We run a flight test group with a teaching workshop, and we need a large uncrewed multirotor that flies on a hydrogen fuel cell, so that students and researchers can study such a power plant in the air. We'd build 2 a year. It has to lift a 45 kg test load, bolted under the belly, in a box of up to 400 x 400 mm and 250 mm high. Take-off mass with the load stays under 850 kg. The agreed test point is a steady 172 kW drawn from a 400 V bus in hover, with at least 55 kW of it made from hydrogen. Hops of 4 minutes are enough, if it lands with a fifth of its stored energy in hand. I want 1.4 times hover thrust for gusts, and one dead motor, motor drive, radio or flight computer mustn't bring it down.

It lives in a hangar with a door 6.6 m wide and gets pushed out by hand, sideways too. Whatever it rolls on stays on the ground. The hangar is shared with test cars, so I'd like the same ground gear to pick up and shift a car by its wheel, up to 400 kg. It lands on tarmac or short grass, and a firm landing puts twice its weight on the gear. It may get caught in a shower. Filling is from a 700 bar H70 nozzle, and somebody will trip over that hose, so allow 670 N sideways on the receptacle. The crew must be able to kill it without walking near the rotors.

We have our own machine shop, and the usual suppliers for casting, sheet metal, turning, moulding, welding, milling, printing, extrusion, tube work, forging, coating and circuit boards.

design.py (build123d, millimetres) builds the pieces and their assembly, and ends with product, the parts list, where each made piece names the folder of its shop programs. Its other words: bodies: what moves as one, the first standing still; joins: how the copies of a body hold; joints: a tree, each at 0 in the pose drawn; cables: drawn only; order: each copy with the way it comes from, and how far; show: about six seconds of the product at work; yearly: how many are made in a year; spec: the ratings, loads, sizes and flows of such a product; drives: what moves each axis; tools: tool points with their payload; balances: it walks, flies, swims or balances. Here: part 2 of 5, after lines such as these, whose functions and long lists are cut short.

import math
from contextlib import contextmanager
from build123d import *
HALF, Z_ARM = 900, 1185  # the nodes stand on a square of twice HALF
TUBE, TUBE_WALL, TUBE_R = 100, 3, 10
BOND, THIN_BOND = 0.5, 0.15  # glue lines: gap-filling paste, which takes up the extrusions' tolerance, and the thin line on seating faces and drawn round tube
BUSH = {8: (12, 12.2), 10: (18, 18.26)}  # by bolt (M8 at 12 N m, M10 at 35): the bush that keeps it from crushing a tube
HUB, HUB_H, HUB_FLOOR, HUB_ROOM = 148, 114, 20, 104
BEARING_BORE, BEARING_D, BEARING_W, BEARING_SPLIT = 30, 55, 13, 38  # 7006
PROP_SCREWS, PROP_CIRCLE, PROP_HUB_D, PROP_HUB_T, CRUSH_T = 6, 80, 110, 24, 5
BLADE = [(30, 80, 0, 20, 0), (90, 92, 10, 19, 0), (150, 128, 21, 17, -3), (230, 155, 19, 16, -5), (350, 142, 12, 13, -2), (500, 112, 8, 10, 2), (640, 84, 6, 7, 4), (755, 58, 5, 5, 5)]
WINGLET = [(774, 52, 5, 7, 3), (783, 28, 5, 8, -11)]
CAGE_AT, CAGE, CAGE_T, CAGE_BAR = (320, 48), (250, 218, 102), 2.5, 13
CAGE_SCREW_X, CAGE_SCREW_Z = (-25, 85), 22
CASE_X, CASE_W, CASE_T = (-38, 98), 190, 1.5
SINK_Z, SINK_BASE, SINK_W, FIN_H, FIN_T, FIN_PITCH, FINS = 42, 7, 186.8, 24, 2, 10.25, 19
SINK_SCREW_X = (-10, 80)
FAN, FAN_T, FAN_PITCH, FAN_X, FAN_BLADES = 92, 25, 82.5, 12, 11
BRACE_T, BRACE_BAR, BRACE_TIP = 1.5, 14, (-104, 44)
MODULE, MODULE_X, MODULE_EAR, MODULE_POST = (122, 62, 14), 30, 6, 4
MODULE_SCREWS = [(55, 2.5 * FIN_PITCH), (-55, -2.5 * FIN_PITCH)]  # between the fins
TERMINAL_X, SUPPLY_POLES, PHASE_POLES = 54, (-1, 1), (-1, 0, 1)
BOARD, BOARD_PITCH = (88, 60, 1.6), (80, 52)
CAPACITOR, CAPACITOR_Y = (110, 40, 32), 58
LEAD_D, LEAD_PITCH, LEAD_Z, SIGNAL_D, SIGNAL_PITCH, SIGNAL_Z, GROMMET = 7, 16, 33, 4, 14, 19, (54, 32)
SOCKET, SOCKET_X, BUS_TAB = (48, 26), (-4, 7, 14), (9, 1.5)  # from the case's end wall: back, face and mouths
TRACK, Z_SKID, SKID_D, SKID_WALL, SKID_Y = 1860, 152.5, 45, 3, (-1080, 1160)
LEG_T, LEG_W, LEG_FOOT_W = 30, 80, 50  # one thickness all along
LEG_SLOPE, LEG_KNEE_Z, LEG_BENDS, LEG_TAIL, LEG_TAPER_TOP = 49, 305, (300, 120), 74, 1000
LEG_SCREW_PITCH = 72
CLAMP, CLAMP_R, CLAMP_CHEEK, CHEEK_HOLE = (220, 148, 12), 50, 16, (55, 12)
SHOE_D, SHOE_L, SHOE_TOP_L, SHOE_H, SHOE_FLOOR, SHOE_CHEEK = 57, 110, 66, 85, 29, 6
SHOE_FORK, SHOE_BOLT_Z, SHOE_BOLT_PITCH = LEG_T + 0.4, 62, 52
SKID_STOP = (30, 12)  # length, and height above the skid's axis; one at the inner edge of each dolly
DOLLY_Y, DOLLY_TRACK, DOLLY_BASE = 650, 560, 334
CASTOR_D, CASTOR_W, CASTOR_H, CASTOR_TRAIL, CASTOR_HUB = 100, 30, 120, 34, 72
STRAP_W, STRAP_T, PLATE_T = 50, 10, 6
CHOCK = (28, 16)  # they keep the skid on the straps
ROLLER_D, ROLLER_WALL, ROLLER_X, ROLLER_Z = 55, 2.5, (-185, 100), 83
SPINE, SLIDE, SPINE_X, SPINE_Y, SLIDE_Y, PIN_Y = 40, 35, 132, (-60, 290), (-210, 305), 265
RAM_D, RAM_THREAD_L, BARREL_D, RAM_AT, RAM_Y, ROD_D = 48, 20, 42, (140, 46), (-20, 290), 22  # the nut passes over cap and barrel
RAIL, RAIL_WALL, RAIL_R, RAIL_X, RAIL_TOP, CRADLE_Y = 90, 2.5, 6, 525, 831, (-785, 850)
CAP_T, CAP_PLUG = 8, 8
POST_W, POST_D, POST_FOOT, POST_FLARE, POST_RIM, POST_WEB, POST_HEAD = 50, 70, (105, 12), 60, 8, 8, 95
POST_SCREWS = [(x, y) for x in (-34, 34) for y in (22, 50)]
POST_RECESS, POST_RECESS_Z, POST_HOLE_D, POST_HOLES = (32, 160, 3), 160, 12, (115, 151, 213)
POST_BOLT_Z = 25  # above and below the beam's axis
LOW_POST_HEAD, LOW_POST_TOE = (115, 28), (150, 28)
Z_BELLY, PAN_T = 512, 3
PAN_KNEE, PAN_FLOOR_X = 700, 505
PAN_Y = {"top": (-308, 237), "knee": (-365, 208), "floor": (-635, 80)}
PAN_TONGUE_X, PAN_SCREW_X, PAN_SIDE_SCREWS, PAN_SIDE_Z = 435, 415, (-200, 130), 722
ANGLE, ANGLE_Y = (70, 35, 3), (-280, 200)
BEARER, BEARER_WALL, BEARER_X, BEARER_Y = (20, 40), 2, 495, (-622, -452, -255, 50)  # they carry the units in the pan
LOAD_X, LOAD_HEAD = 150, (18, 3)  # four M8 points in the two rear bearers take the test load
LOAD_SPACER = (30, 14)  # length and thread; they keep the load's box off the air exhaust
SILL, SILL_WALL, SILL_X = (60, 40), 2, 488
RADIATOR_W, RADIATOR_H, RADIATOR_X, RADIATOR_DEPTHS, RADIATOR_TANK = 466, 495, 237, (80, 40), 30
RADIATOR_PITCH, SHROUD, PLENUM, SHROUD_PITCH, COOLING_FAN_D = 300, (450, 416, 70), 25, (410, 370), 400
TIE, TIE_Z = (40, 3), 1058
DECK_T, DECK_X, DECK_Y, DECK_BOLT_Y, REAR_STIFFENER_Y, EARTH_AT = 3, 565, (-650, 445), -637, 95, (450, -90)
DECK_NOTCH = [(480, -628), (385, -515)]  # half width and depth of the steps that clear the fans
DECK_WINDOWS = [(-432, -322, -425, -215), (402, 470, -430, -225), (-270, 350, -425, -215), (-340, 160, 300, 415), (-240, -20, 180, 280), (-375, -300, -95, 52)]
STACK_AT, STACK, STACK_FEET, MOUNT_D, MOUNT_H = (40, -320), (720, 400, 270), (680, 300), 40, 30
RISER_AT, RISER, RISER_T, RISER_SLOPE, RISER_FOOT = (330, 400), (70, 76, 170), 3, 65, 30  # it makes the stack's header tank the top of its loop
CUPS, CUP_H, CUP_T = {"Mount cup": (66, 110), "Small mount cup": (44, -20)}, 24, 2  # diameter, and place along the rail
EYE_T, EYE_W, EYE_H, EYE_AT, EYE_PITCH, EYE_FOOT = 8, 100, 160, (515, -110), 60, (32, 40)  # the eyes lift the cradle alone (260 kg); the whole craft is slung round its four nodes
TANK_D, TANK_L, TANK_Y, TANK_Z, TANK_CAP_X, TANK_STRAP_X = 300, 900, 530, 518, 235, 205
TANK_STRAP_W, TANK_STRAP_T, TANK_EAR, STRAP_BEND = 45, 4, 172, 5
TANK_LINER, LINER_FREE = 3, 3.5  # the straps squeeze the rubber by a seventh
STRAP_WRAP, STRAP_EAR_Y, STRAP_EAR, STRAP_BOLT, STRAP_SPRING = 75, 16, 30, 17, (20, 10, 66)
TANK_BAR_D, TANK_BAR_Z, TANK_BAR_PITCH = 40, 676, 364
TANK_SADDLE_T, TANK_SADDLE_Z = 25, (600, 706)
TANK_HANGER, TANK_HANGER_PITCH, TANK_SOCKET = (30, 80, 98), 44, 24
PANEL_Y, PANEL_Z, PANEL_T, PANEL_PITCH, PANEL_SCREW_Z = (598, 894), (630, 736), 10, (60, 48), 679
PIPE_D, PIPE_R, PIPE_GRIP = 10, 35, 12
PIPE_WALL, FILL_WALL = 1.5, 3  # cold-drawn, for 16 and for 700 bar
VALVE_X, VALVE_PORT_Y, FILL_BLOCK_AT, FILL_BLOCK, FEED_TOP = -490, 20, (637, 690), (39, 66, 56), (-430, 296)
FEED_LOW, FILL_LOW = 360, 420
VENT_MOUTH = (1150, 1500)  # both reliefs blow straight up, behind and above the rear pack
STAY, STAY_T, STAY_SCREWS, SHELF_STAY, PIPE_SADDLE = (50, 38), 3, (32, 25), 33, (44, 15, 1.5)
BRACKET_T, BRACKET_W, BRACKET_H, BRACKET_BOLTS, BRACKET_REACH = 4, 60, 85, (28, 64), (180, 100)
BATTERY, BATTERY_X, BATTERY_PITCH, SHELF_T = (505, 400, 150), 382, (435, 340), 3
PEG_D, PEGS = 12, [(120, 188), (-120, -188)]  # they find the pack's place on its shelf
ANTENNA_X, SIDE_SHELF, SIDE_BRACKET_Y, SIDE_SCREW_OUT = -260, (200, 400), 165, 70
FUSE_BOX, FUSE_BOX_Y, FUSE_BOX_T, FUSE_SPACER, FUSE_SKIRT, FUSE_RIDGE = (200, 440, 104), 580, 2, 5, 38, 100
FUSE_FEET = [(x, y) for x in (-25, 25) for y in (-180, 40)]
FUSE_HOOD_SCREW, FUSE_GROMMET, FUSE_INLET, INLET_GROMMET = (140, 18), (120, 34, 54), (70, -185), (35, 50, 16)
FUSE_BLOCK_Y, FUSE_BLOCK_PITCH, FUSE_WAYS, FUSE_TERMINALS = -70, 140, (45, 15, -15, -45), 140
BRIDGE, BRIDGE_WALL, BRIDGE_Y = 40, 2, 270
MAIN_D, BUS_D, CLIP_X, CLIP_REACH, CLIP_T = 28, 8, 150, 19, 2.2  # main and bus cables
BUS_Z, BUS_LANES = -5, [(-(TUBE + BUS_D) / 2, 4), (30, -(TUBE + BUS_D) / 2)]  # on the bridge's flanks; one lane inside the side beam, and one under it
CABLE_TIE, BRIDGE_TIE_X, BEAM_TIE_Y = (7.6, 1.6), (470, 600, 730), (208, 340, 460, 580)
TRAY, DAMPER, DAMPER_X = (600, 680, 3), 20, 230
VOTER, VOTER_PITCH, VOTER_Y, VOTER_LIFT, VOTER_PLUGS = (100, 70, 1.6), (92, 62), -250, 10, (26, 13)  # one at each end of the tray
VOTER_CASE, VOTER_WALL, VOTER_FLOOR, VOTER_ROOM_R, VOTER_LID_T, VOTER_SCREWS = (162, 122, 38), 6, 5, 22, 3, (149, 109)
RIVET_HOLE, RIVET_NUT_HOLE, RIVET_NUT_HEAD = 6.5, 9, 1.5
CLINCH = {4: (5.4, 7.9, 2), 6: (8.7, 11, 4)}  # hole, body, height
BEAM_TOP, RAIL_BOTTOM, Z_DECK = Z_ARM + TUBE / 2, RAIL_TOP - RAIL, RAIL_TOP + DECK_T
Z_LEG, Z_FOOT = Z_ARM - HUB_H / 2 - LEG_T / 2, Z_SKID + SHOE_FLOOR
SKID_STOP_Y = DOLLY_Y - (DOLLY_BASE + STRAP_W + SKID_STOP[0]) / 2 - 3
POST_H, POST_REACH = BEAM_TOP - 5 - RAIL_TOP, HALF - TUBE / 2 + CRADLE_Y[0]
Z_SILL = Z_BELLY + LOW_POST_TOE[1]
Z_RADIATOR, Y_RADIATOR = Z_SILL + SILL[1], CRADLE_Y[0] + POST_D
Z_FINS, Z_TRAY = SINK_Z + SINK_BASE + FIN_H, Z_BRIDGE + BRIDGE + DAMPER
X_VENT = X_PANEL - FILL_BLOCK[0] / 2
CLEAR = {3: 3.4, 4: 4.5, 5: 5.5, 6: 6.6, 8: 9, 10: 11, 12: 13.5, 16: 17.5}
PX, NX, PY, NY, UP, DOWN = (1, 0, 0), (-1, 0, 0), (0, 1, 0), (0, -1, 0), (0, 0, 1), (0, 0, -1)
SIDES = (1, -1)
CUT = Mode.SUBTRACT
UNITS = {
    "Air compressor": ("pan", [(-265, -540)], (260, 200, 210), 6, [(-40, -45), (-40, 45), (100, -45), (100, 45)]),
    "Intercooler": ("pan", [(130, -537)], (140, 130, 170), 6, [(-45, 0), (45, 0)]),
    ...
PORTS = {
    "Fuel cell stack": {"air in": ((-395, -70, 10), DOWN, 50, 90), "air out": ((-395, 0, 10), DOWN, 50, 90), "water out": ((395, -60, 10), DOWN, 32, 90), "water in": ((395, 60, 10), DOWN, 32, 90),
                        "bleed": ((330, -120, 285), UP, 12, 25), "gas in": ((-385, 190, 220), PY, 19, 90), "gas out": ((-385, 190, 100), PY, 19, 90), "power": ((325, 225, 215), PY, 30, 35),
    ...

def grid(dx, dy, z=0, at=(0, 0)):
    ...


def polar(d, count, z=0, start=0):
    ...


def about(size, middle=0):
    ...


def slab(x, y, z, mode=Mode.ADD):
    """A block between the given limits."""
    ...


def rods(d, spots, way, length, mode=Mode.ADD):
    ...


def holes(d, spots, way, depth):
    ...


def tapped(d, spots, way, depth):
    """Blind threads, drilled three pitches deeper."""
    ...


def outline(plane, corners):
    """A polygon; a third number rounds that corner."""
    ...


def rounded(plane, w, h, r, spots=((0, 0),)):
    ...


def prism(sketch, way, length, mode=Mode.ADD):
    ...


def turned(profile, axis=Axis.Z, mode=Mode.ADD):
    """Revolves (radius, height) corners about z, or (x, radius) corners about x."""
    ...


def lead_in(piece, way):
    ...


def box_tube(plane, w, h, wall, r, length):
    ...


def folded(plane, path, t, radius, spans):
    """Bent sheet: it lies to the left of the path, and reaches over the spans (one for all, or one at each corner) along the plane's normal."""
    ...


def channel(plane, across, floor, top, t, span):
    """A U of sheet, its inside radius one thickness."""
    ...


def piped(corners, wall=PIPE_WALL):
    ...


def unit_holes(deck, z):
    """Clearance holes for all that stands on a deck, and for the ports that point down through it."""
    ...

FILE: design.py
def aerofoil(r, chord, pitch, thick, rise):
    """A cambered section at radius r, its leading edge toward +y."""
    plane = Plane((r, 0, rise), x_dir=(0, math.cos(math.radians(pitch)), math.sin(math.radians(pitch))), z_dir=PX)
    stations = [0.015, 0.08, 0.25, 0.5, 0.78, 1]
    half = [max(5 * thick * (0.2969 * s ** 0.5 - 0.126 * s - 0.3516 * s ** 2 + 0.2843 * s ** 3 - 0.1015 * s ** 4), 0.6) for s in stations]
    camber = [0.14 * chord * s * (1 - s) * min(pitch / 5, 1) for s in stations]
    upper, lower = ([((0.42 - s) * chord, c + side * h) for s, c, h in zip(stations, camber, half)] for side in SIDES)
    with BuildSketch(plane) as section:
        with BuildLine():
            Spline(*upper[::-1], (0.42 * chord, 0), *lower)
            Line(lower[-1], upper[-1])
        make_face()
    return section.sketch


def make_propeller_ccw():
    with BuildPart() as blade:
        loft([aerofoil(*row) for row in BLADE])
        loft([aerofoil(*row) for row in (BLADE[-1], *WINGLET)], ruled=True)
    with BuildPart() as propeller:
        Cylinder(PROP_HUB_D / 2, PROP_HUB_T)
        with PolarLocations(0, 2):
            add(blade.part)
        holes(BEARING_D, [(0, 0, -PROP_HUB_T)], UP, 2 * PROP_HUB_T)
        holes(8.4, polar(PROP_CIRCLE, PROP_SCREWS, -PROP_HUB_T), UP, 2 * PROP_HUB_T)
    return propeller.part


def make_propeller_cw():
    with BuildPart() as propeller:
        add(mirror(make_propeller_ccw(), Plane.XZ, mode=Mode.PRIVATE))
    return propeller.part


# Inverter

def case_screws(z):
    """Four for a cage on the left of its arm, four for one on the right."""
    return [(x, s * y, z) for x in CAGE_SCREW_X for y in about(2 * CAGE_SCREW_Z, CAGE_AT[1]) for s in SIDES]


def fan_screws(z):
    return [p for s in SIDES for p in grid(FAN_PITCH, FAN_PITCH, z, (FAN_X, s * FAN / 2))]


def sink_screws(side, across):
    return [(x, side * across / 2, SINK_Z + SINK_BASE / 2) for x in SINK_SCREW_X]


def make_cage_back():
    w, h, d = CAGE
    with BuildPart() as back:
        channel(Plane.YZ, about(h), 0, d, CAGE_T, about(w))
        prism(rounded(Plane.XZ.offset(h / 2), (w - 3 * CAGE_BAR) / 2, d - 2 * CAGE_BAR, 6, [(s * (w - CAGE_BAR) / 4, d / 2) for s in SIDES]), PY, h, CUT)
        holes(CLEAR[5], case_screws(0), UP, CAGE_T)
    return back.part


def make_cage_front():
    w, h, d = CAGE
    h -= 2 * CAGE_T
    with BuildPart() as front:
        folded(Plane.XZ, [(w / 2, 2 * CAGE_T), (w / 2, d), (-w / 2, d), (-w / 2, 2 * CAGE_T)], CAGE_T, CAGE_T, about(h))
        prism(rounded(Plane.XY.offset(d), w - 2 * CAGE_BAR, h - 20, 3), DOWN, CAGE_T, CUT)
        prism(rounded(Plane.YZ.offset(-w / 2), h - 20, d - 2 * CAGE_BAR, 3, [(0, d / 2)]), PX, w, CUT)
    return front.part


def make_inverter_case():
    relief = 2 * CASE_T + 1
    with BuildPart() as case:
        channel(Plane.YZ, about(CASE_W), CAGE_T, SINK_Z + SINK_BASE, CASE_T, (CASE_X[0] + relief, CASE_X[1] - relief))
        channel(Plane.XZ, CASE_X, CAGE_T, SINK_Z, CASE_T, about(CASE_W - 2 * relief))
        for s, end in zip(SIDES, CASE_X[::-1]):  # closed corners, which sealant makes tight
            slab(CASE_X, (s * CASE_W / 2, s * (CASE_W / 2 - CASE_T)), (CAGE_T + relief, SINK_Z + SINK_BASE))
            slab((end, end - s * CASE_T), about(CASE_W - 2 * CASE_T - 0.4), (CAGE_T + relief, SINK_Z))
        slab(CASE_X, about(GROMMET[0]), (SINK_Z - GROMMET[1], SINK_Z), CUT)
        holes(CLEAR[5], case_screws(CAGE_T), UP, CASE_T)
        holes(CLEAR[3], sink_screws(-1, CASE_W), PY, CASE_W)
    return case.part


def socket_section(x):
    return rounded(Plane.YZ.offset(x), *SOCKET, 2, [(0, SINK_Z - GROMMET[1] / 2)])


def make_lead_grommet():
    """Sits round a socket, and slides with it into the notch of an end wall; x is across the wall."""
    with BuildPart() as grommet:
        slab(about(CASE_T), about(GROMMET[0]), (SINK_Z - GROMMET[1], SINK_Z))
        for s in SIDES:
            slab((s * CASE_T / 2, s * (CASE_T / 2 + 1.5)), about(GROMMET[0] + 6), (SINK_Z - GROMMET[1] - 3, SINK_Z))
        prism(socket_section(-5), PX, 10, CUT)
    return grommet.part


def make_inverter_socket(poles, signals):
    """Its tabs are screwed on the module's terminals; x runs outward from the case's end wall."""
    (back, face, mouth), (wide, t) = SOCKET_X, BUS_TAB
    screw, terminal = MODULE_X + TERMINAL_X - CASE_X[1] + CASE_T / 2, SINK_Z - MODULE[2]
    with BuildPart() as socket:
        prism(socket_section(back), PX, face - back)
        prism(rounded(Plane.YZ.offset(face), SOCKET[0] - 4, 10, 4, [(0, LEAD_Z)]), PX, mouth - face)
        slab((face, mouth), about(4, LEAD_PITCH / 2), (LEAD_Z - 7, LEAD_Z))  # key
        slab((mouth - 4, mouth - 2), about(SOCKET[0] - 1), about(4, LEAD_Z))  # the plug's latches catch here
        rods(8, [(face, k * SIGNAL_PITCH, SIGNAL_Z) for k in signals], PX, mouth - face)  # M8, keyed
        for k in poles:
            slab((screw - 5.5, back), about(wide, k * LEAD_PITCH), (terminal - t, terminal))
        holes(5.3, [(screw, k * LEAD_PITCH, terminal) for k in poles], DOWN, t)
    return socket.part


def terminals(z):
    """Supply at the module's inner end, phases at its outer."""
    return [(s * TERMINAL_X, k * LEAD_PITCH, z) for s, poles in zip(SIDES, (PHASE_POLES, SUPPLY_POLES)) for k in poles]


def sink_section():
    corners = [(-SINK_W / 2, SINK_Z), (SINK_W / 2, SINK_Z), (SINK_W / 2, SINK_Z + SINK_BASE)]
    for k in range(FINS):
        far, near = about(FIN_T, ((FINS - 1) / 2 - k) * FIN_PITCH)
        corners += [(near, SINK_Z + SINK_BASE), (near, Z_FINS), (far, Z_FINS), (far, SINK_Z + SINK_BASE)]
    return [*corners, (-SINK_W / 2, SINK_Z + SINK_BASE)]


def make_heat_sink():
    with BuildPart() as sink:
        prism(outline(Plane.YZ.offset(CASE_X[0]), sink_section()), PX, CASE_X[1] - CASE_X[0])
        holes(4, fan_screws(SINK_Z), UP, SINK_BASE)
        holes(5, [(MODULE_X + x, y, SINK_Z) for x, y in MODULE_SCREWS], UP, SINK_BASE)
        for s in SIDES:
            tapped(3, sink_screws(s, SINK_W), (0, -s, 0), 8)
    return sink.part


def make_power_module():
    """Its base plate lies on z = 0."""
    w, d, h = MODULE
    with BuildPart() as module:
        prism(rounded(Plane.XY, w, d, 4), UP, MODULE_EAR)
        slab(about(w - 28), about(d), (0, h))
        slab(about(w), about(2 * LEAD_PITCH + 10), (0, h))
        holes(5, terminals(h), DOWN, 9)
        rods(7, grid(*BOARD_PITCH, h), UP, MODULE_POST)
        holes(3, grid(*BOARD_PITCH, h + MODULE_POST), DOWN, 9)
        holes(CLEAR[5], [(x, -y, 0) for x, y in MODULE_SCREWS], UP, h)
    return module.part


def make_link_capacitor():
    with BuildPart() as capacitor:
        prism(rounded(Plane.XY, *CAPACITOR[:2], 5), UP, CAPACITOR[2])
    return capacitor.part


def bare_board(size, pitch):
    prism(rounded(Plane.XY, *size[:2], 3), UP, size[2])
    holes(3.2, grid(*pitch), UP, size[2])


def make_control_board():
    with BuildPart() as board:
        bare_board(BOARD, BOARD_PITCH)
    return board.part


def impeller(hub, tip, count, z, chord, lean):
    with Locations((0, 0, z)):
        with PolarLocations((hub + tip) / 4 - 1, count):
            Box((tip - hub) / 2 + 2, chord, chord / 16, rotation=(lean, 0, 0))


def make_inverter_fan():  # frame and wheel are drawn as one
    with BuildPart() as fan:
        prism(rounded(Plane.XY, FAN, FAN, 4), UP, FAN_T)
        holes(FAN - 4, [(0, 0, 0)], UP, FAN_T)
        slab(about(FAN - 2), about(4), (0, 2.5))
        turned([(0, 0), (19, 0), (19, FAN_T - 1, 2), (0, FAN_T - 1)])
        impeller(36, FAN - 10, FAN_BLADES, FAN_T / 2 + 1, 22, 50)
        holes(4.3, grid(FAN_PITCH, FAN_PITCH), UP, FAN_T)
    return fan.part


def make_lead_brace():
    """A zigzag of bright sheet under the fans' inner screws."""
    root = [p[:2] for p in fan_screws(0) if p[0] < FAN_X]
    x, end = root[0][0], max(y for _, y in root)
    with BuildPart() as brace:
        with BuildSketch() as plan:
            for s in SIDES:
                tip = Vector(BRACE_TIP[0], s * BRACE_TIP[1])
                for a, b in ((Vector(x - 12, s * end), tip), (Vector(x - 12, 0), tip), (Vector(x - 12, s * end), Vector(x, s * end))):
                    with Locations(Location((a + b) / 2, (0, 0, math.degrees(math.atan2((b - a).Y, (b - a).X))))):
                        SlotCenterToCenter((b - a).length, BRACE_BAR)
            with Locations((x - 6, 0)):
                RectangleRounded(24, 22, 4)
            with Locations((x - 12, 0)):
                Rectangle(8, 2 * end)
            with Locations(*root):
                Circle(CLEAR[4] / 2, mode=CUT)
        extrude(amount=BRACE_T)
    return brace.part


# Landing gear

def leg_path():
    """Corners of the centre line, from the node's middle."""
    run = (Z_LEG - LEG_KNEE_Z) / math.tan(math.radians(LEG_SLOPE))
    foot = TRACK - HALF
    return [(-LEG_TAIL, Z_LEG), (foot - run, Z_LEG), (foot, LEG_KNEE_Z), (foot, Z_FOOT)]


def make_leg():
    with BuildPart() as leg:
        with BuildLine(Plane.XZ) as line:
            FilletPolyline(*leg_path(), radius=LEG_BENDS)
        with BuildSketch(Plane((-LEG_TAIL, 0, Z_LEG), x_dir=PY, z_dir=PX)):
            Rectangle(LEG_W, LEG_T)
        sweep(path=line.line)
        for s in SIDES:
            taper = [(s * LEG_W / 2, LEG_TAPER_TOP), (s * LEG_FOOT_W / 2, Z_FOOT), (s * LEG_W, Z_FOOT), (s * LEG_W, LEG_TAPER_TOP)]
            prism(outline(Plane.YZ, taper), PX, TRACK, CUT)
        holes(CLEAR[12], [(x, 0, Z_LEG - LEG_T) for x in about(LEG_SCREW_PITCH)], UP, 2 * LEG_T)
        holes(8.2, [(TRACK - HALF - LEG_T, 0, Z_SKID + SHOE_BOLT_Z)], PX, 2 * LEG_T)
    return leg.part


def make_leg_clamp():
    w, d, t = CLAMP
    with BuildPart() as clamp:
        prism(rounded(Plane.XY, w, d, CLAMP_R), DOWN, t)
        prism(rounded(Plane.XY, HUB, CLAMP_CHEEK, 5, [(0, s * (LEG_W + 0.4 + CLAMP_CHEEK) / 2) for s in SIDES]), UP, LEG_T - 0.5)
        holes(CLEAR[12], [(x, 0, 0) for x in about(LEG_SCREW_PITCH)], DOWN, t)
        holes(CLEAR[6], [(x, -d / 2, CHEEK_HOLE[1]) for x in about(2 * CHEEK_HOLE[0])], PY, d)
    return clamp.part


def make_skid_shoe():
    r, fork = SHOE_D / 2, SHOE_FORK / 2
    side = [(-SHOE_L / 2, -r), (SHOE_L / 2, -r), (SHOE_L / 2, SHOE_FLOOR, 20), (SHOE_TOP_L / 2, SHOE_H, 8), (-SHOE_TOP_L / 2, SHOE_H, 8), (-SHOE_L / 2, SHOE_FLOOR, 20)]
    half = [(r, -r, r - 8), (r, 20), (fork + SHOE_CHEEK, 36, 12), (fork + SHOE_CHEEK, SHOE_H), (fork, SHOE_H), (fork, SHOE_FLOOR)]
    with BuildPart() as shoe:
        prism(outline(Plane.XZ.offset(SHOE_L / 2), [*half, *[(-c[0], *c[1:]) for c in half[::-1]]]), PY, SHOE_L)
        prism(outline(Plane.YZ.offset(-r), side), PX, SHOE_D, Mode.INTERSECT)
        holes(SKID_D + 0.3, [(0, -SHOE_L / 2, 0)], PY, SHOE_L)
        holes(8.2, [(-r, 0, SHOE_BOLT_Z), *[(-r, y, 0) for y in about(SHOE_BOLT_PITCH)]], PX, SHOE_D)
    return shoe.part


def make_skid_stop():
    """Keeps a dolly from creeping along the skid; open at the top, as it goes on from below."""
    (long, top), r, bore = SKID_STOP, SHOE_D / 2, SKID_D + 0.3
    end = Plane.XZ.offset(long / 2)
    with BuildPart() as stop:
        prism(outline(end, [(-r, -r, r - 8), (r, -r, r - 8), (r, top), (-r, top)]), PY, long)
        prism(rounded(end, bore, 2 * bore, bore / 2 - 0.01, [(0, bore / 2)]), PY, long, CUT)
        holes(8.2, [(-r, 0, 0)], PX, SHOE_D)
    return stop.part


def make_skid():
    with BuildPart() as skid:
        rods(SKID_D, [(0, SKID_Y[0], 0)], PY, SKID_Y[1] - SKID_Y[0])
        holes(SKID_D - 2 * SKID_WALL, [(0, SKID_Y[0], 0)], PY, SKID_Y[1] - SKID_Y[0])
        holes(8.2, [(-SKID_D, y, 0) for s in SIDES for y in (*about(SHOE_BOLT_PITCH, s * HALF), s * SKID_STOP_Y)], PX, 2 * SKID_D)
    return skid.part


# Dolly

Z_SPINE = CASTOR_H - SPINE / 2


def make_dolly_strap():
    with BuildPart() as strap:
        prism(rounded(Plane.XY.offset(CASTOR_H), DOLLY_TRACK + STRAP_W, STRAP_W, 10), UP, STRAP_T)
        holes(12.5, [(x, 0, CASTOR_H) for x in about(DOLLY_TRACK)], UP, STRAP_T)
    return strap.part


def make_skid_chock():
    (w, h), x, z = CHOCK, SKID_D / 2 + 1, CASTOR_H + STRAP_T
    with BuildPart() as chock:
        prism(outline(Plane.XZ.offset(PLATE_T / 2), [(x, z), (x + w, z), (x + w - h, z + h, 3), (x, z + h, 3)]), PY, PLATE_T)
    return chock.part


def make_dolly_roller():
    with BuildPart() as roller:
        rods(ROLLER_D, [(ROLLER_X[0], 0, ROLLER_Z)], PX, ROLLER_X[1] - ROLLER_X[0])
        holes(ROLLER_D - 2 * ROLLER_WALL, [(ROLLER_X[0], 0, ROLLER_Z)], PX, ROLLER_X[1] - ROLLER_X[0])
    return roller.part


def make_roller_hanger():
    with BuildPart() as hanger:
        with BuildSketch(Plane.YZ):
            with Locations((0, ROLLER_Z)):
                Circle(ROLLER_D / 2 + 7)
                Rectangle(STRAP_W - 10, CASTOR_H - ROLLER_Z, align=(Align.CENTER, Align.MIN))
            with Locations((0, ROLLER_Z + 0.25)):  # the roller lies in the bottom of its hole
                Circle(ROLLER_D / 2 + 0.25, mode=CUT)
        extrude(amount=PLATE_T)
    return hanger.part


def dolly_gusset(tube, hole):
    left, (x0, x1), seat, low = ROLLER_X[1], about(tube + 0.5, SPINE_X), Z_SPINE - tube / 2, RAM_AT[1] - RAM_D / 2 - 9
    corners = [(left, CASTOR_H), (left, low, 25), (176, low, 25), (176, 56), (228, CASTOR_H - 6), (228, CASTOR_H), (x1, CASTOR_H), (x1, seat), (x0, seat), (x0, CASTOR_H)]
    prism(outline(Plane.XZ.offset(PLATE_T / 2), corners), PY, PLATE_T)
    holes(hole, [(RAM_AT[0], -PLATE_T, RAM_AT[1])], PY, 2 * PLATE_T)


def make_spine_gusset():
    with BuildPart() as gusset:
        dolly_gusset(SPINE, RAM_D + 0.5)
    return gusset.part


def make_slide_gusset():
    with BuildPart() as gusset:
        dolly_gusset(SLIDE, CLEAR[16])
    return gusset.part


def dolly_tube(size, wall, span, hole):
    box_tube(Plane((SPINE_X, span[0], Z_SPINE), x_dir=UP, z_dir=PY), size, size, wall, 4, span[1] - span[0])
    holes(hole, [(SPINE_X, PIN_Y, 0)], UP, 2 * CASTOR_H)


def make_dolly_spine():
    with BuildPart() as spine:
        dolly_tube(SPINE, 2, SPINE_Y, 10.2)
    return spine.part


def make_dolly_slide():
    with BuildPart() as slide:
        dolly_tube(SLIDE, 2.5, SLIDE_Y, 11.5)
    return slide.part


def make_dolly_ram():
    """Along y about its axis, with the foot pump at the gland."""
    seat = DOLLY_BASE / 2 - PLATE_T / 2
    with BuildPart() as ram:
        rods(RAM_D, [(0, RAM_Y[0], 0)], PY, DOLLY_BASE / 2 + RAM_THREAD_L - RAM_Y[0])
        rods(BARREL_D, [(0, 0, 0)], PY, RAM_Y[1] - 16)
        with BuildSketch(Plane.XZ.offset(-RAM_Y[1])) as cap:
            RegularPolygon(22.5, 6)
        prism(cap.sketch, NY, 16)
        rods(RAM_D + 10, [(0, seat, 0)], NY, 8)
        rods(ROD_D, [(0, -seat, 0)], PY, seat)
        rods(16, [(0, -seat, 0)], NY, 30)
        prism(rounded(Plane.XY.offset(-22), 100, 60, 12, [(28, RAM_Y[0] + 32)]), UP, 50)
        rods(40, [(55, 12, 0)], UP, 70)
        rods(20, [(55, 12, 0)], UP, 115)
        prism(outline(Plane.YZ.offset(43), [(-15, 105), (-15, 140, 10), (30, 142), (150, 132), (150, 126), (40, 124), (25, 105)]), PX, 24)
        prism(rounded(Plane.XY.offset(126), 60, 70, 10, [(55, 165)]), UP, 6)
        for y in range(152, 195, 10):  # tread
            slab((31, 79), about(4, y), (132, 135))
    return ram.part


def make_lock_pin():
    with BuildPart() as pin:
        turned([(0, -50), (4, -50), (5, -49), (5, 0), (7, 0), (7, 3), (4, 4), (4, 12), (0, 12)])
        with Locations(Location((0, 0, 21), (90, 0, 0))):
            Torus(11.5, 1.2)
        with Locations((3.7, 0, -SPINE - 1.6)):
            Sphere(2)  # sprung ball
    return pin.part


AXLE = (CASTOR_TRAIL, 0, CASTOR_D / 2 - CASTOR_H)


def make_castor_head():
    with BuildPart() as head:
        turned([(0, -10.4), (8.5, -10.4), (8.5, -8.4), (6, -8.4), (6, -5), (26, -5), (26, 0, 3), (6, 0), (6, 24), (5, 25), (0, 25)])
    return head.part


def make_castor_fork():
    inner, t = CASTOR_W / 2 + 3, 3
    with BuildPart() as fork:
        rods(56, [(0, 0, -5.2)], DOWN, t)
        for s in SIDES:
            cheek = [(-22, -5.2), (38, -5.2), (46, -30, 20), (CASTOR_TRAIL + 12, AXLE[2] - 11, 8), (CASTOR_TRAIL - 10, AXLE[2] - 11, 8), (-22, -14)]
            prism(outline(Plane.XZ.offset(-s * inner), cheek), (0, s, 0), t)
        slab((0, 38), about(2 * inner), (-5.2 - t, -5.2))
        lever = [(CASTOR_TRAIL + x, AXLE[2] + z, 3) for x, z in ((-42, -2), (-14, 4), (-9, 26), (9, 26), (14, 4), (42, -2), (38, -12), (14, -11), (0, -22), (-14, -11), (-38, -12))]
        prism(outline(Plane.XZ.offset(inner + t), lever), NY, t)  # side brake, released
        rods(8, [(CASTOR_TRAIL, -inner, AXLE[2])], PY, 2 * inner)
        for s, out in ((1, inner + t), (-1, inner + 2 * t)):
            rods(14, [(CASTOR_TRAIL, s * out, AXLE[2])], (0, s, 0), 4)
        rods(8, [(CASTOR_TRAIL, -inner - 2 * t, AXLE[2] + 18)], NY, 2)  # the brake's rivet
        holes(12.2, [(0, 0, 0)], DOWN, 10)
    return fork.part


def make_castor_hub():
    r, w = CASTOR_HUB / 2, CASTOR_W / 2
    with BuildPart() as hub:
        turned([(4.1, -w - 2.8), (10, -w - 2.8), (12, -7), (r - 7, -7), (r - 4, -w), (r, -w), (r, w), (r - 4, w), (r - 7, 7), (12, 7), (10, w + 2.8), (4.1, w + 2.8)])
    return hub.part


def make_castor_tyre():
    with BuildPart() as tyre:
        turned([(CASTOR_HUB / 2, -CASTOR_W / 2), (CASTOR_D / 2, -CASTOR_W / 2, 9), (CASTOR_D / 2, CASTOR_W / 2, 9), (CASTOR_HUB / 2, CASTOR_W / 2)])
    return tyre.part


# Cradle

HANGER_X_OUT = RAIL_X + RAIL / 2
HANGER_MID = HANGER_X_OUT - TANK_HANGER[0] / 2 - 2
TANK_BARS = about(TANK_BAR_PITCH, TANK_Y)
STACK_MOUNTS = [p[:2] for p in grid(*STACK_FEET, at=STACK_AT)]
SILL_Y = Y_RADIATOR - SILL[0] / 2
RADIATOR_FOOT = -20
EYE_BOLTS = [(EYE_AT[0], y) for y in about(EYE_PITCH, EYE_AT[1])]
ANGLE_BOLTS = EYE_BOLTS + [(RAIL_X, y) for _, y in CUPS.values()]
LOAD_POINTS = [(x, y) for x in about(2 * LOAD_X) for y in BEARER_Y[2:]]


def rail_bolts():
    """Of the left rail, which lies at +x, from its axis."""
    posts = [(x, end + s * y) for end, s in zip(CRADLE_Y, SIDES) for x, y in POST_SCREWS]
    return posts + [(0, DECK_BOLT_Y)] + [(x - RAIL_X, y) for x, y in ANGLE_BOLTS] + [(HANGER_MID - RAIL_X, y) for bar in TANK_BARS for y in about(TANK_HANGER_PITCH, bar)]


def rail(side):
    start = CRADLE_Y[0] + CAP_T
    box_tube(Plane((0, start, 0), x_dir=UP, z_dir=PY), RAIL, RAIL, RAIL_WALL, RAIL_R, CRADLE_Y[1] - CAP_T - start)
    holes(BUSH[8][1], [(side * x, y, RAIL / 2) for x, y in rail_bolts()], DOWN, RAIL)


def make_left_rail():
    with BuildPart() as tube:
        rail(1)
    return tube.part


def make_right_rail():
    with BuildPart() as tube:
        rail(-1)
    return tube.part


def make_rail_cap():
    plug = RAIL - 2 * RAIL_WALL - 2 * BOND
    with BuildPart() as cap:
        prism(rounded(Plane.XY, RAIL, RAIL, RAIL_R), DOWN, CAP_T)
        prism(rounded(Plane.XY, plug, plug, RAIL_R - RAIL_WALL), UP, CAP_PLUG)
        prism(rounded(Plane.XY.offset(CAP_PLUG), plug - 8, plug - 8, 10), DOWN, CAP_PLUG + CAP_T - 3, CUT)
        lead_in(cap, Axis.Z)
    return cap.part


def post_bolts(y):
    return [(0, y, z - RAIL_TOP) for z in about(2 * POST_BOLT_Z, Z_ARM)]


def make_cradle_post():
    """Stands on the rail's end, y toward the middle of the craft."""
    (toe, sole), neck, w, rim = POST_FOOT, POST_H - POST_HEAD, POST_W / 2, POST_RIM
    side = [(0, 0), (toe, 0), (toe, sole), (POST_D, POST_FLARE + sole, 40), (POST_D, POST_H, 12), (0, POST_H)]
    half = [(RAIL / 2, 0), (RAIL / 2, sole), (w, POST_FLARE, 40), (w, POST_H)]
    pocket = [(rim, sole, 6.5), (toe - 2 * rim - 6, sole, 6.5), (POST_D - rim, POST_FLARE + 6, 40), (POST_D - rim, neck - 10, 10), (rim, neck - 10, 10)]
    with BuildPart() as post:
        prism(outline(Plane.YZ.offset(-RAIL / 2), side), PX, RAIL)
        prism(outline(Plane.XZ, [*half, *[(-c[0], *c[1:]) for c in half[::-1]]]), PY, toe, Mode.INTERSECT)
        for s in SIDES:
            prism(outline(Plane.YZ.offset(s * POST_WEB / 2), pocket), (s, 0, 0), RAIL, CUT)
        holes(CLEAR[8], [(x, y, 0) for x, y in POST_SCREWS], UP, sole + 3)
        prism(rounded(Plane.XZ, *POST_RECESS[:2], 10, [(0, POST_RECESS_Z)]), PY, POST_RECESS[2], CUT)
        holes(POST_HOLE_D, [(0, 0, z) for z in POST_HOLES], PY, rim - 1.5)
        tapped(10, post_bolts(0), PY, 24)
        tapped(6, [(0, POST_D, TIE_Z - RAIL_TOP)], NY, 10)
    return post.part


def make_post_head():
    """Reaches from a front post forward to the beam; a piece of its own."""
    neck = POST_H - POST_HEAD
    with BuildPart() as head:
        prism(outline(Plane.YZ.offset(-POST_W / 2), [(0, POST_H), (-POST_REACH, POST_H), (-POST_REACH, neck, 6), (-4, neck - 45), (0, neck - 45)]), PX, POST_W)
        holes(CLEAR[10], post_bolts(0), NY, POST_REACH)
    return head.part

def make_right_radiator_post():
    """Hangs under the rail's front end, its toe toward +x."""
    high, (head, cap), (toe, sole), w = RAIL_BOTTOM - Z_BELLY, LOW_POST_HEAD, LOW_POST_TOE, POST_W / 2
    front = [(-RAIL / 2, 0), (-RAIL / 2, -cap), (-w, -cap - 12, 12), (-w, -high, 6), (toe, -high), (toe, sole - high), (w, sole - high, 11), (w, -cap - 12, 12), (RAIL / 2, -cap), (RAIL / 2, 0)]
    side = [(0, 0), (0, -high), (POST_D, -high), (POST_D, -cap - 10, 16), (head, -cap + 6), (head, 0)]
    with BuildPart() as piece:
        prism(outline(Plane.XZ, front), PY, head)
        prism(outline(Plane.YZ.offset(-RAIL), side), PX, RAIL + toe, Mode.INTERSECT)
        prism(rounded(Plane.YZ.offset(-w), POST_D - 2 * POST_RIM, high - cap - sole - 40, 10, [(POST_D / 2, (sole - cap - high) / 2 - 8)]), PX, POST_W - POST_WEB, CUT)
        tapped(8, [(x, y, 0) for x, y in POST_SCREWS], DOWN, 21)
        holes(CLEAR[8], [(RAIL_X - RADIATOR_X - RADIATOR_PITCH / 2, POST_D + RADIATOR_FOOT, -high)], UP, sole)
        tapped(6, [(RAIL_X - PAN_SCREW_X, POST_D / 2, -high)], UP, 13)
    return piece.part


def make_left_radiator_post():
    with BuildPart() as piece:
        add(mirror(make_right_radiator_post(), Plane.YZ, mode=Mode.PRIVATE))
    return piece.part


def radiator_screws(y, z):
    return [(x, y, z) for s in SIDES for x in about(RADIATOR_PITCH, s * RADIATOR_X)]


def make_radiator_sill():
    with BuildPart() as sill:
        box_tube(Plane((-SILL_X, SILL_Y, Z_SILL + SILL[1] / 2), x_dir=PY, z_dir=PX), *SILL, SILL_WALL, 4, 2 * SILL_X)
        holes(BUSH[8][1], radiator_screws(Y_RADIATOR + RADIATOR_FOOT, Z_SILL), UP, SILL[1])
    return sill.part


def make_radiator_tie():
    with BuildPart() as tie:
        prism(rounded(Plane.XZ, 2 * RAIL_X + POST_W, TIE[0], 5), PY, TIE[1])
        holes(CLEAR[6], [*radiator_screws(0, 0), *[(x, 0, 0) for x in about(2 * RAIL_X)]], PY, TIE[1])
    return tie.part


def make_belly_pan():
    out, floor = HANGER_X_OUT, Z_BELLY - PAN_T
    half = [(out, RAIL_BOTTOM - 1), (out, PAN_KNEE), (PAN_FLOOR_X, floor)]
    spans = [(-PAN_Y[k][1], -PAN_Y[k][0]) for k in ("top", "knee", "floor")]
    with BuildPart() as pan:
        folded(Plane.XZ, [*[(-x, z) for x, z in half], *half[::-1]], PAN_T, PAN_T + 1, spans + spans[::-1])
        prism(outline(Plane.XY.offset(floor), [(-PAN_TONGUE_X, PAN_Y["floor"][0]), (-PAN_TONGUE_X, CRADLE_Y[0] + 10, 10), (PAN_TONGUE_X, CRADLE_Y[0] + 10, 10), (PAN_TONGUE_X, PAN_Y["floor"][0])]), UP, PAN_T)
        unit_holes("pan", floor)
        holes(50, [(*UNITS["Exhaust valve"][1][0], floor)], UP, PAN_T)
        holes(CLEAR[6], [(x, CRADLE_Y[0] + POST_D / 2, floor) for x in about(2 * PAN_SCREW_X)], UP, PAN_T)
        holes(20, radiator_screws(Y_RADIATOR + RADIATOR_FOOT, floor), UP, PAN_T)
        holes(CLEAR[6], [(-out, y, PAN_SIDE_Z) for y in PAN_SIDE_SCREWS], PX, 2 * out)
        holes(BUSH[8][1], [(*p, floor) for p in LOAD_POINTS], UP, PAN_T)
    return pan.part


def make_pan_bearer():
    with BuildPart() as tube:
        box_tube(Plane((-BEARER_X, 0, BEARER[1] / 2), x_dir=PY, z_dir=PX), *BEARER, BEARER_WALL, 3, 2 * BEARER_X)
        holes(BUSH[8][1], [(x, 0, 0) for x in about(2 * LOAD_X)], UP, BEARER[1])
    return tube.part


LOAD_BUSH_L = BEARER[1] + PAN_T - 0.5
LOAD_BUSH_PROFILE = [(0, -LOAD_BUSH_L), (BUSH[8][0] / 2 - 0.5, -LOAD_BUSH_L), (BUSH[8][0] / 2, 0.5 - LOAD_BUSH_L), (BUSH[8][0] / 2, 0), (LOAD_HEAD[0] / 2, 0), (LOAD_HEAD[0] / 2, LOAD_HEAD[1]), (0, LOAD_HEAD[1])]


def make_load_bush():
    """Its head bears on the bearer's top, and its thread opens under the pan."""
    with BuildPart() as bush:
        turned(LOAD_BUSH_PROFILE)
        tapped(8, [(0, 0, -LOAD_BUSH_L)], UP, 20)
    return bush.part


def make_load_spacer():
    """Its stud goes into the load bush, and the load's screw into its other end."""
    high, deep = LOAD_SPACER
    with BuildPart() as spacer:
        with BuildSketch():
            RegularPolygon(6.5, 6, major_radius=False)
        extrude(amount=high)
        rods(8, [(0, 0, 0)], DOWN, deep)
        holes(8, [(0, 0, high)], DOWN, deep)
    return spacer.part


def pan_angle(side):
    w, h, t = ANGLE
    x = HANGER_X_OUT - PAN_T
    path = [(x, RAIL_BOTTOM - h), (x, RAIL_BOTTOM), (x - w, RAIL_BOTTOM)]
    folded(Plane.XZ, [(side * u, v) for u, v in path][::side], t, t, (-ANGLE_Y[1], -ANGLE_Y[0]))
    holes(CLEAR[8], [(side * u, y, RAIL_BOTTOM) for u, y in ANGLE_BOLTS], DOWN, t)
    holes(CLINCH[6][0], [(side * x, y, PAN_SIDE_Z) for y in PAN_SIDE_SCREWS], (-side, 0, 0), t)


def make_left_pan_angle():
    with BuildPart() as angle:
        pan_angle(1)
    return angle.part


def make_right_pan_angle():
    with BuildPart() as angle:
        pan_angle(-1)
    return angle.part


DECK_GROMMETS = [(x, y + PORTS["Header tank"]["out"][0][1]) for x, y in (*UNITS["Header tank"][1], RISER_AT)]
RISER_SPREAD = RISER[0] / 2 + RISER[2] / math.tan(math.radians(RISER_SLOPE))
RISER_BOLTS = grid(2 * RISER_SPREAD + RISER_FOOT + 6, RISER[1] - 26)


def make_deck_grommet():
    with BuildPart() as grommet:
        turned([(6.5, -DECK_T - 2), (10, -DECK_T - 2), (10, 0), (12, 0), (12, 2, 1), (6.5, 2)])
    return grommet.part


def make_plant_deck():
    (outer, first), (inner, second) = DECK_NOTCH
    half = [(inner, second, 20), (inner, first, 6), (outer, first, 6), (outer, DECK_Y[0], 6), (DECK_X, DECK_Y[0], 6), (DECK_X, DECK_Y[1], 6)]
    with BuildPart() as deck:
        prism(outline(Plane.XY, [*half, *[(-x, y, r) for x, y, r in half[::-1]]]), UP, DECK_T)
        for x0, x1, y0, y1 in DECK_WINDOWS:
            prism(rounded(Plane.XY, x1 - x0, y1 - y0, 20, [((x0 + x1) / 2, (y0 + y1) / 2)]), UP, DECK_T, CUT)
        unit_holes("deck", 0)
        holes(CLEAR[8], [(s * (RAIL_X + x), y, 0) for s in SIDES for x, y in rail_bolts() if DECK_Y[0] < y < DECK_Y[1]], UP, DECK_T)
        holes(CLEAR[8], [(*p, 0) for p in STACK_MOUNTS], UP, DECK_T)
        holes(CLEAR[6], [(*EARTH_AT, 0), *[Vector(RISER_AT) + p for p in RISER_BOLTS]], UP, DECK_T)
        holes(PIPE_D + 10, [(*p, 0) for p in (FEED_TOP, *DECK_GROMMETS)], UP, DECK_T)
    return deck.part


def make_header_riser():
    top, wide, high = RISER
    half = [(top / 2, high - RISER_T), (RISER_SPREAD, 0), (RISER_SPREAD + RISER_FOOT, 0)]
    with BuildPart() as riser:
        folded(Plane.XZ, [*[(-x, z) for x, z in half[::-1]], *half], RISER_T, RISER_T + 1, about(wide))
        holes(CLEAR[6], RISER_BOLTS, UP, RISER_T)
        holes(CLEAR[6], [(*p, high) for p in UNITS["Header tank"][4]], DOWN, RISER_T)
    return riser.part


def make_deck_stiffener():
    length = 2 * RAIL_X - RAIL - 4
    with BuildPart() as tube:
        box_tube(Plane((-length / 2, 0, -SILL[1] / 2), x_dir=PY, z_dir=PX), *SILL, SILL_WALL, 4, length)
        holes(BUSH[8][1], [(x, 0, 0) for x in about(STACK_FEET[0], STACK_AT[0])], DOWN, SILL[1])
    return tube.part


def make_lifting_eye():
    """About the line of its two bolts, the eye toward -x."""
    upright, heel = -EYE_FOOT[0], EYE_FOOT[1]
    side = [(-EYE_W, 0), (EYE_W, 0), (EYE_W, EYE_H - 75), (32, EYE_H - 75), (32, EYE_H, 31), (-32, EYE_H, 31), (-32, EYE_H - 75), (-EYE_W, EYE_H - 75)]
    with BuildPart() as eye:
        folded(Plane.XZ, [(upright, EYE_H), (upright, 0), (heel, 0)], EYE_T, 1.5 * EYE_T, [about(EYE_W - 20), about(EYE_W), about(EYE_W)])
        prism(outline(Plane.YZ.offset(upright), side), PX, heel - upright, Mode.INTERSECT)
        holes(24, [(upright, 0, EYE_H - 36)], PX, EYE_T)
        holes(CLEAR[8], [(0, y, 0) for y in about(EYE_PITCH)], UP, EYE_T)
    return eye.part


def make_tank_hanger():
    """Its outer face is x = 0, its top z = 0."""
    t, w, h = TANK_HANGER
    with BuildPart() as hanger:
        prism(outline(Plane.YZ, [(-w / 2, 0), (-w / 2, -h, 8), (w / 2, -h, 8), (w / 2, 0)]), NX, t)
        holes(TANK_BAR_D + 2 * THIN_BOND, [(-t, 0, TANK_BAR_Z - RAIL_BOTTOM)], PX, TANK_SOCKET)
        lead_in(hanger, -Axis.X)
        tapped(8, [(HANGER_MID - HANGER_X_OUT, y, 0) for y in about(TANK_HANGER_PITCH)], DOWN, 23)
        tapped(8, [(0, y, z) for y, z, _ in grid(*PANEL_PITCH, at=(0, PANEL_SCREW_Z - RAIL_BOTTOM))], NX, 17)
    return hanger.part


def make_tank_bar():
    half = HANGER_X_OUT - TANK_HANGER[0] + TANK_SOCKET - 0.5
    with BuildPart() as bar:
        rods(TANK_BAR_D, [(-half, 0, 0)], PX, 2 * half)
        holes(TANK_BAR_D - 6, [(-half, 0, 0)], PX, 2 * half)
    return bar.part


def make_tank_saddle():
    """About the tank's axis."""
    low, high = (z - TANK_Z for z in TANK_SADDLE_Z)
    w = TANK_BAR_PITCH / 2 + 32
    with BuildPart() as saddle:
        prism(outline(Plane.YZ.offset(-TANK_SADDLE_T / 2), [(-w, low, 5), (w, low, 5), (w, high, 28), (-w, high, 28)]), PX, TANK_SADDLE_T)
        holes(TANK_D + 2 * TANK_LINER, [(-TANK_SADDLE_T, 0, 0)], PX, 2 * TANK_SADDLE_T)
        holes(TANK_BAR_D + 2 * THIN_BOND, [(-TANK_SADDLE_T, y, TANK_BAR_Z - TANK_Z) for y in about(TANK_BAR_PITCH)], PX, 2 * TANK_SADDLE_T)
        tapped(8, [(0, y, low) for y in about(2 * TANK_EAR)], UP, 21)
    return saddle.part


def make_tank_liner():
    """Drawn at its free thickness."""
    (left, right), r = about(TANK_STRAP_W + 4), TANK_D / 2
    with BuildPart() as liner:
        turned([(left, r), (right, r), (right, r + LINER_FREE), (left, r + LINER_FREE)], Axis.X)
    return liner.part


def strap_path():
    """One half of a strap, from the saddle round the tank's side to the ear under it."""
    r, top, wrap = TANK_D / 2 + TANK_LINER + TANK_STRAP_T, TANK_SADDLE_Z[0] - TANK_Z - TANK_STRAP_T, math.radians(STRAP_WRAP)
    knee = -r * math.tan(wrap / 2)
    ear = knee - (r - STRAP_EAR_Y) / math.tan(wrap)
    return [(-TANK_EAR - 18, top), (-r, top), (-r, knee), (-STRAP_EAR_Y, ear), (-STRAP_EAR_Y, ear - STRAP_EAR)]


STRAP_BOLT_Z = strap_path()[3][1] - STRAP_BOLT


def make_tank_strap():
    path = strap_path()
    with BuildPart() as strap:
        folded(Plane.YZ, path, TANK_STRAP_T, [STRAP_BEND, TANK_D / 2 + TANK_LINER, STRAP_BEND], about(TANK_STRAP_W))
        holes(CLEAR[8], [(0, -TANK_EAR, path[0][1])], UP, TANK_STRAP_T)
        holes(CLEAR[8], [(0, -STRAP_EAR_Y, STRAP_BOLT_Z)], PY, TANK_STRAP_T)
    return strap.part


# place on the panel, and tapped holes
PANEL_UNITS = {"Fill block": (FILL_BLOCK_AT, [(0, -14), (0, 14)]), "Fill receptacle": ((790, 685), [p[:2] for p in grid(28, 28)]), "Pressure gauge": ((860, 685), [(0, -14), (0, 14)])}
PANEL_SCREWS = [p[:2] for p in grid(*PANEL_PITCH, at=(TANK_BARS[1], PANEL_SCREW_Z))]


def make_valve_panel():
    with BuildPart() as panel:
        prism(rounded(Plane.YZ, PANEL_Y[1] - PANEL_Y[0], PANEL_Z[1] - PANEL_Z[0], 8, [(sum(PANEL_Y) / 2, sum(PANEL_Z) / 2)]), NX, PANEL_T)
        holes(CLEAR[8], [(0, y, z) for y, z in PANEL_SCREWS], NX, PANEL_T)
        holes(CLEAR[6], [(0, y + u, z + v) for (y, z), feet in PANEL_UNITS.values() for u, v in feet], NX, PANEL_T)
    return panel.part


VALVE_BOTTOM, (BLOCK_Y, BLOCK_Z) = TANK_Z - 30, FILL_BLOCK_AT
FEED_PATH = [(VALVE_X, TANK_Y - VALVE_PORT_Y, VALVE_BOTTOM + PIPE_GRIP), (VALVE_X, TANK_Y - VALVE_PORT_Y, FEED_LOW), (*FEED_TOP, FEED_LOW), (*FEED_TOP, Z_DECK + PIPE_GRIP)]
FILL_PATH = [(VALVE_X, TANK_Y + VALVE_PORT_Y, VALVE_BOTTOM + PIPE_GRIP), (VALVE_X, TANK_Y + VALVE_PORT_Y, FILL_LOW), (X_VENT, BLOCK_Y, FILL_LOW), (X_VENT, BLOCK_Y, BLOCK_Z - 45 + PIPE_GRIP)]
VENT_PATH = [(X_VENT, BLOCK_Y, BLOCK_Z + 90 - PIPE_GRIP), (X_VENT, BLOCK_Y, TIE_Z), (X_VENT, VENT_MOUTH[0], TIE_Z), (X_VENT, *VENT_MOUTH)]
POST_STAY, STAY_BOLT_Y = -X_VENT - RAIL_X, VENT_MOUTH[0] - SHELF_STAY - HALF


def make_feed_pipe():
    with BuildPart() as pipe:
        piped(FEED_PATH)
    return pipe.part


def make_fill_pipe():
    with BuildPart() as pipe:
        piped(FILL_PATH, FILL_WALL)
    return pipe.part


def make_vent_pipe():
    with BuildPart() as pipe:
        piped(VENT_PATH)
    return pipe.part


def stay_screws(x):
    return [(x, y, STAY_SCREWS[1]) for y in about(STAY_SCREWS[0])]


def pipe_stay(reach):
    """An angle beside a pipe that runs along z; its foot is screwed down so far from the pipe."""
    face = -PIPE_D / 2
    folded(Plane.XZ, [(-reach - 10, 0), (face, 0), (face, STAY[1])], STAY_T, STAY_T + 1, about(STAY[0]))
    holes(CLEAR[6], [(-reach, 0, 0)], UP, STAY_T)
    holes(CLEAR[6], stay_screws(face), NX, STAY_T)


def make_post_stay():
    with BuildPart() as stay:
        pipe_stay(POST_STAY)
    return stay.part


def make_shelf_stay():
    with BuildPart() as stay:
        pipe_stay(SHELF_STAY)
    return stay.part


def make_pipe_saddle():
    (span, wide, t), r = PIPE_SADDLE, PIPE_D / 2
    z = about(wide, STAY_SCREWS[1])
    with BuildPart() as saddle:
        rods(PIPE_D + 2 * t, [(0, 0, z[0])], UP, wide)
        slab((-r, 0), about(PIPE_D + 2 * t), z)
        slab((-r, t - r), about(span), z)
        holes(PIPE_D, [(0, 0, z[0])], UP, wide)
        slab((-PIPE_D, 0), about(PIPE_D), z, CUT)
        holes(CLEAR[6], stay_screws(-r), PX, t)
    return saddle.part


def make_vent_cap():
    """Keeps the rain out, and blows off."""
    r = PIPE_D / 2 - 0.1
    with BuildPart() as cap:
        turned([(0, 0), (r, 0), (r, -15), (r + 1.5, -15), (r + 1.5, 1.5, 1), (0, 1.5)])
    return cap.part


# On top of the frame

def bracket(reach, hole, screw_at):
    """Against the beam at y = 0 and under the shelf at z = 0; its web stands at -x."""
    t, web, bend = BRACKET_T, -BRACKET_W / 2 - 4, 2 * BRACKET_T + 3
    folded(Plane.XY, [(web, 24), (web, 0), (BRACKET_W / 2, 0)], t, t + 1, (-BRACKET_H, -bend))
    folded(Plane.XZ, [(BRACKET_W / 2, 0), (web, 0), (web, -24)], t, t + 1, (-reach, -bend))
    prism(outline(Plane.YZ.offset(web), [(bend, -bend), (reach, -bend), (reach, -24), (24, -BRACKET_H), (bend, -BRACKET_H)]), PX, t)
    holes(CLEAR[8], [(0, 0, -z) for z in BRACKET_BOLTS], PY, t)
    holes(hole, [(0, screw_at, 0)], DOWN, t)


def make_battery_bracket():
    with BuildPart() as piece:
        bracket(BRACKET_REACH[0], CLEAR[8], (BATTERY_PITCH[1] - TUBE) / 2)
        holes(CLEAR[6], [(0, STAY_BOLT_Y - TUBE / 2, 0)], DOWN, BRACKET_T)
    return piece.part


def make_small_bracket():
    with BuildPart() as piece:
        bracket(BRACKET_REACH[1], CLEAR[6], SIDE_SCREW_OUT)
    return piece.part


def make_battery_shelf():
    with BuildPart() as shelf:
        prism(rounded(Plane.XY, BATTERY[0] + 5, TUBE + 2 * BRACKET_REACH[0], 10), UP, SHELF_T)
        prism(rounded(Plane.XY, BATTERY[0] - 170, 110, 25, [(0, y) for y in about(TUBE + 140)]), UP, SHELF_T, CUT)
        holes(CLEAR[8], grid(*BATTERY_PITCH), UP, SHELF_T)
        holes(PEG_D + 0.5, [(*p, 0) for p in PEGS], UP, SHELF_T)
        holes(CLEAR[6], [(-X_VENT - BATTERY_X, -STAY_BOLT_Y, 0)], UP, SHELF_T)
    return shelf.part


def make_side_shelf():
    """From the side beam's axis, x outward."""
    w, d = SIDE_SHELF
    with BuildPart() as shelf:
        prism(rounded(Plane.XY, w, d, 10, [((w - TUBE) / 2, 0)]), UP, SHELF_T)
        holes(CLEAR[6], [(TUBE / 2 + SIDE_SCREW_OUT, y, 0) for y in about(2 * SIDE_BRACKET_Y)], UP, SHELF_T)
        unit_holes("side", 0)
    return shelf.part


def hood_profile(inset=0):
    w, _, h = FUSE_BOX
    half = [(w / 2 - inset, FUSE_SKIRT - inset), (FUSE_RIDGE / 2 - inset, h - inset)]
    return [*half, *[(-x, z) for x, z in half[::-1]]]


def hood_screws(side, across):
    return [(side * across / 2, y, FUSE_HOOD_SCREW[1]) for y in about(2 * FUSE_HOOD_SCREW[0])]


def make_fuse_tray():
    """Along y, +y toward the node."""
    (w, d, h), t = FUSE_BOX, FUSE_BOX_T
    w, relief = w - 2 * t, 2 * t + 1
    with BuildPart() as tray:
        channel(Plane.YZ, about(d), 0, h, t, about(w - 2 * relief))
        prism(outline(Plane.XZ.offset(d), [(w / 2 - 1, -1), *hood_profile(t + 1), (1 - w / 2, -1)]), PY, 2 * d, Mode.INTERSECT)
        channel(Plane.XZ, about(w), 0, FUSE_SKIRT - 8, t, about(d - 2 * relief))
        prism(rounded(Plane.XZ.offset(d), *FUSE_GROMMET[:2], 8, [(0, FUSE_GROMMET[2])]), PY, 2 * d, CUT)
        prism(rounded(Plane.XY, *INLET_GROMMET, [FUSE_INLET]), UP, t, CUT)
        holes(CLEAR[6], [(x, y, 0) for x, y in FUSE_FEET], UP, t)
        holes(CLEAR[5], [(x, FUSE_BLOCK_Y, 0) for x in about(FUSE_BLOCK_PITCH)], UP, t)
        holes(CLINCH[4][0], hood_screws(-1, w), PX, w)
    return tray.part


def make_fuse_hood():
    w, d, _ = FUSE_BOX
    with BuildPart() as hood:
        folded(Plane.XZ, [(w / 2, 4), *hood_profile(), (-w / 2, 4)], FUSE_BOX_T, FUSE_BOX_T, about(d + 4))
        holes(CLEAR[4], hood_screws(-1, w), PX, w)
    return hood.part


def make_fuse_block():
    with BuildPart() as block:
        prism(rounded(Plane.XY, 160, FUSE_TERMINALS, 6), UP, 16)
        slab(about(116), (-FUSE_TERMINALS / 2, -40), (16, 68))  # bus bars
        slab((50, 80), (-FUSE_TERMINALS / 2 - 8, -40), (16, 50))
        for x in FUSE_WAYS:
            rods(15, [(x, -40, z) for z in about(20, 52)], PY, 80)
            slab(about(24, x), (40, FUSE_TERMINALS / 2), (16, 68))
        holes(5, [(x, 0, 0) for x in about(FUSE_BLOCK_PITCH)], UP, 12)
    return block.part


def make_oblong_grommet(w, h, r, skin=0, leads=()):
    """Its skin is pierced for the leads: (x, y, diameter)."""
    with BuildPart() as grommet:
        prism(rounded(Plane.XY, w + 6, h + 6, r + 3), UP, 2)
        prism(rounded(Plane.XY, w, h, r), DOWN, FUSE_BOX_T + 2)
        prism(rounded(Plane.XY.offset(2 - skin), w - 3, h - 3, r - 1.5), DOWN, 10, CUT)
        for x, y, d in leads:
            holes(d, [(x, y, 2)], DOWN, skin)
    return grommet.part


def make_fuse_grommet(*leads):
    return make_oblong_grommet(*FUSE_GROMMET[:2], 8, 1.5, leads)


BRANCH_LEADS = [(x, y, LEAD_D) for x in FUSE_WAYS for y in about(2 * LEAD_D)]
MAIN_LEAD, CONVERTER_LEAD = (38, 0, MAIN_D), (-30, 0, 10)
BRIDGE_SCREWS = [x for s in SIDES for x in about(TUBE / 2, s * HALF)]


def make_bridge_tube():
    half = HALF + TUBE / 2
    with BuildPart() as tube:
        box_tube(Plane((-half, 0, BRIDGE / 2), x_dir=PY, z_dir=PX), BRIDGE, BRIDGE, BRIDGE_WALL, 4, 2 * half)
        for xs, z, way in ((BRIDGE_SCREWS, BRIDGE, DOWN), (about(2 * DAMPER_X), 0, UP)):
            holes(CLEAR[6], [(x, 0, z) for x in xs], way, BRIDGE)
            holes(12, [(x, 0, z) for x in xs], way, BRIDGE_WALL)  # the screw's head passes the near wall
        holes(RIVET_HOLE, [(CLIP_X - CLIP_REACH, 0, 0)], UP, BRIDGE_WALL)
    return tube.part


def make_cable_clip():
    """About its rivet, its legs on z = 0; band and lining are drawn as one"""
    r = MAIN_D / 2 + 2.8
    with BuildPart() as clip:
        rods(2 * r, [(CLIP_REACH, -7.5, r)], PY, 15)
        slab((0, CLIP_REACH), about(15), (0, CLIP_T))
        rods(15, [(0, 0, 0)], UP, CLIP_T)
        holes(MAIN_D, [(CLIP_REACH, -7.5, r)], PY, 15)
        holes(RIVET_HOLE, [(0, 0, 0)], UP, CLIP_T)
    return clip.part


def make_cable_tie(tube, r, *cables):
    """Along z, drawn tight over a square tube and the cables (x, y, diameter) that lie on it."""
    w, t = CABLE_TIE
    with BuildSketch() as bundle:
        with BuildLine():
            for x, y, d in (*[(x, y, 2 * r) for x, y, _ in grid(tube - 2 * r, tube - 2 * r)], *cables):
                CenterArc((x, y), d / 2 + 0.02, 0, 360)
        make_hull()
    with BuildSketch() as strap:
        add(bundle.sketch)
        offset(amount=t)
        add(bundle.sketch, mode=CUT)
    with BuildPart() as tie:
        extrude(strap.sketch, amount=w / 2, both=True)
        slab(about(12), (-tube / 2 - 11, -tube / 2 - t / 2), about(12))  # head
    return tie.part


BRIDGE_LEADS = [(x, BUS_Z, BUS_D) for x in about(BRIDGE + BUS_D)]


def make_bridge_tie():
    return make_cable_tie(BRIDGE, 4, *BRIDGE_LEADS)


def make_main_lead_tie():
    return make_cable_tie(BRIDGE, 4, *BRIDGE_LEADS, (0, (BRIDGE + MAIN_D) / 2, MAIN_D))


def make_beam_tie():
    return make_cable_tie(TUBE, TUBE_R, *[(*lane, BUS_D) for lane in BUS_LANES])


def make_avionics_tray():
    with BuildPart() as tray:
        prism(rounded(Plane.XY, *TRAY[:2], 15), UP, TRAY[2])
        holes(CLEAR[6], grid(2 * DAMPER_X, 2 * BRIDGE_Y), UP, TRAY[2])
        prism(rounded(Plane.XY, 220, 70, 15, [(0, -125), (0, 125)]), UP, TRAY[2], CUT)
        unit_holes("tray", 0)
        with PolarLocations(0, 2):
            unit_holes("lane", 0)
            holes(CLEAR[4], grid(*VOTER_SCREWS, at=(0, VOTER_Y)), UP, TRAY[2])
    return tray.part


# socket: the way it faces, and its place along that side
VOTER_SOCKETS = {"supply": (NY, 0), "radio": (NY, -VOTER_PLUGS[0]), "plant": (NY, VOTER_PLUGS[0]), **{k: (PY, (k - 1) * VOTER_PLUGS[0]) for k in range(3)},
                 **{(sx, sy): ((sx, 0, 0), sy * VOTER_PLUGS[1]) for sx in SIDES for sy in SIDES}}
GROOVE_LINE = (VOTER_CASE[0] - VOTER_WALL, VOTER_CASE[1] - VOTER_WALL, VOTER_ROOM_R + VOTER_WALL / 2)
